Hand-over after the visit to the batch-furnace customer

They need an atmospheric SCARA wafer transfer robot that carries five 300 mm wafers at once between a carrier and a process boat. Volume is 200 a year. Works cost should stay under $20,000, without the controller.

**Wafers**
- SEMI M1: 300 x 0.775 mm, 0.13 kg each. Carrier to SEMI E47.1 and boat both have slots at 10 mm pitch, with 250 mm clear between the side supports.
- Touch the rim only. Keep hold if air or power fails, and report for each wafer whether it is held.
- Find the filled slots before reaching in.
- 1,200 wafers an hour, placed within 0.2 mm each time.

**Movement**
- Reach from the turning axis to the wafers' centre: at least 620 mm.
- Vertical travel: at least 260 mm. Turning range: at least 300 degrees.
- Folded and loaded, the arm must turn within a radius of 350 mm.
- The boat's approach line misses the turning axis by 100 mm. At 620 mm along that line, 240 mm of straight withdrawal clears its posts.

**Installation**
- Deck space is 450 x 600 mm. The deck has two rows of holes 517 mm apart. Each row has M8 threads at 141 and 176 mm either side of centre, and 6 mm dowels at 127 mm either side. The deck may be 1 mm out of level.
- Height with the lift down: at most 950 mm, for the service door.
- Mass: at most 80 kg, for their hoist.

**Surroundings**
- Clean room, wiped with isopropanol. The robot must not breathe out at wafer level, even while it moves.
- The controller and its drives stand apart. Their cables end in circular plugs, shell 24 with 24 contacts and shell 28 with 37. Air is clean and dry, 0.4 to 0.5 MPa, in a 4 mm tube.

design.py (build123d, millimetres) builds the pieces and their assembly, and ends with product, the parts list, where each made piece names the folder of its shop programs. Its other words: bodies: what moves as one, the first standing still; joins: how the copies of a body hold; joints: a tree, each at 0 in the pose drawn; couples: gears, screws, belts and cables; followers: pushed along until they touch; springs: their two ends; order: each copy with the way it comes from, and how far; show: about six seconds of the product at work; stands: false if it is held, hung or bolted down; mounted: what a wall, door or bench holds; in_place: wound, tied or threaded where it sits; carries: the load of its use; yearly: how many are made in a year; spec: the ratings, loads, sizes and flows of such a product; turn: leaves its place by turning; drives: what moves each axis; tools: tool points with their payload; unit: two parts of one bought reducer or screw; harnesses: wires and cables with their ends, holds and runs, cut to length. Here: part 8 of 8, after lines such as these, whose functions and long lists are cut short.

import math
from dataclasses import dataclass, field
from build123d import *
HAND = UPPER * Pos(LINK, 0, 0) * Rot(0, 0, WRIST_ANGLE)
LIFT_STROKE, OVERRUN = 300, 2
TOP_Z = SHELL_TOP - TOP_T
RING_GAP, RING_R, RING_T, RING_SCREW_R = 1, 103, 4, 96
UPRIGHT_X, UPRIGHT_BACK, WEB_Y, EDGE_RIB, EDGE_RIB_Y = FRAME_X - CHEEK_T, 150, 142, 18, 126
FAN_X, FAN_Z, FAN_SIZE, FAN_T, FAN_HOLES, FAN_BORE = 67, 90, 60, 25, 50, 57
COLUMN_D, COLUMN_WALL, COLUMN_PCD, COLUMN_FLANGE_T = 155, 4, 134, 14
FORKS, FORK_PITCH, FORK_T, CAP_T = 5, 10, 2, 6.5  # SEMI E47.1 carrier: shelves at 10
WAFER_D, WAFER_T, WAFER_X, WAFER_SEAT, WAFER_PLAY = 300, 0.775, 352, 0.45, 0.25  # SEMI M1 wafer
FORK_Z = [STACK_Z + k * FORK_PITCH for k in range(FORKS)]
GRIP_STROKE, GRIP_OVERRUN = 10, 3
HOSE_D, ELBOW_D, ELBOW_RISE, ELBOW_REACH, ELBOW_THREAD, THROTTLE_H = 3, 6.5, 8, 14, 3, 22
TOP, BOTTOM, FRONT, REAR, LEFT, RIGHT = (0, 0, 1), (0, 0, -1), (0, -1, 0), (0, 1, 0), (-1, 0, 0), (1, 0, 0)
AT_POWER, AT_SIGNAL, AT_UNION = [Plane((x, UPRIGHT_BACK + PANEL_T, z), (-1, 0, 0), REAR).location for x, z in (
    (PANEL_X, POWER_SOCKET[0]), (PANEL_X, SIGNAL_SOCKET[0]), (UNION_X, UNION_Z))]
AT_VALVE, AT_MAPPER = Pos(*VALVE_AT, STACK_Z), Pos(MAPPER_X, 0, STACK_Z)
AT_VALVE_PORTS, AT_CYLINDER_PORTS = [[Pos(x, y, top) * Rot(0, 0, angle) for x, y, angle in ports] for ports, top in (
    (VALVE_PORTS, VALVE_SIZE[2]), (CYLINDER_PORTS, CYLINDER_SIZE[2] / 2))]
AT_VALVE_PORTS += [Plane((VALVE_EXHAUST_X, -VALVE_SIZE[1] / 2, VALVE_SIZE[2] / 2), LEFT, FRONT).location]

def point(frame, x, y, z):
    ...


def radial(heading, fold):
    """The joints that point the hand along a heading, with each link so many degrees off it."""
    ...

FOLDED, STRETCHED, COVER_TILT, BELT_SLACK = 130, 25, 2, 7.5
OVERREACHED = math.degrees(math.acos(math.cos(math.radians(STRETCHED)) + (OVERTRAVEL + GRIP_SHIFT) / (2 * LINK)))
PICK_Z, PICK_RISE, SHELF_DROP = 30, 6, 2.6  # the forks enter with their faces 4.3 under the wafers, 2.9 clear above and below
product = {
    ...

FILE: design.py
    "show": [
        {"move": {**radial(270, FOLDED), "lift": PICK_Z, "grip": -GRIP_STROKE}, "seconds": 0.6},
        {"move": radial(270, OVERREACHED), "seconds": 1},
        {"move": {"lift": PICK_Z + PICK_RISE}, "seconds": 0.2},
        {"move": {**radial(270, STRETCHED), "grip": 0}, "seconds": 0.3},
        {"move": radial(270, FOLDED), "seconds": 1},
        {"move": {**radial(380, FOLDED), "lift": LIFT_STROKE}, "seconds": 1},
        {"move": radial(380, STRETCHED), "seconds": 1},
        {"move": {"grip": -GRIP_STROKE, "lift": LIFT_STROKE - SHELF_DROP}, "seconds": 0.3},
        {"move": {**radial(380, OVERREACHED), "lift": LIFT_STROKE - PICK_RISE}, "seconds": 0.2},
        {"move": radial(380, FOLDED), "seconds": 1},
    ],
    "spec": {
        "grams": 70000,
        "wafer": WAFER_D, "watts": 1160, "bar": 5, "range_c": [0, 40],
        "flows": [{"of": "air", "bar": 5, "in": point(AT_UNION, 0, 0, 8), "out": point(HAND * AT_VALVE * AT_VALVE_PORTS[0], ELBOW_REACH - 3, 0, ELBOW_RISE), "bore": 2},
                  # the fan draws the room's air in round the column, and blows it out through its filter, below the wafers
                  {"of": "air", "bar": 0, "in": [0, -(COLUMN_D + RING_GAP) / 2, TOP_Z], "out": [FAN_X, UPRIGHT_BACK - 2, FAN_Z + 20]}],
        "mates": [["Top fork-1", "wafer pocket 300", point(HAND, WAFER_X, 0, FORK_Z[-1] + FORK_T + WAFER_SEAT), TOP],
                  ["Mounting plate-1", "host's deck, eight bolts and four dowels"], ["Air union-1", "push-in 4"],
                  ["Power socket-1", "circular plug, shell 24"], ["Signal socket-1", "circular plug, shell 28"]],
    },
}
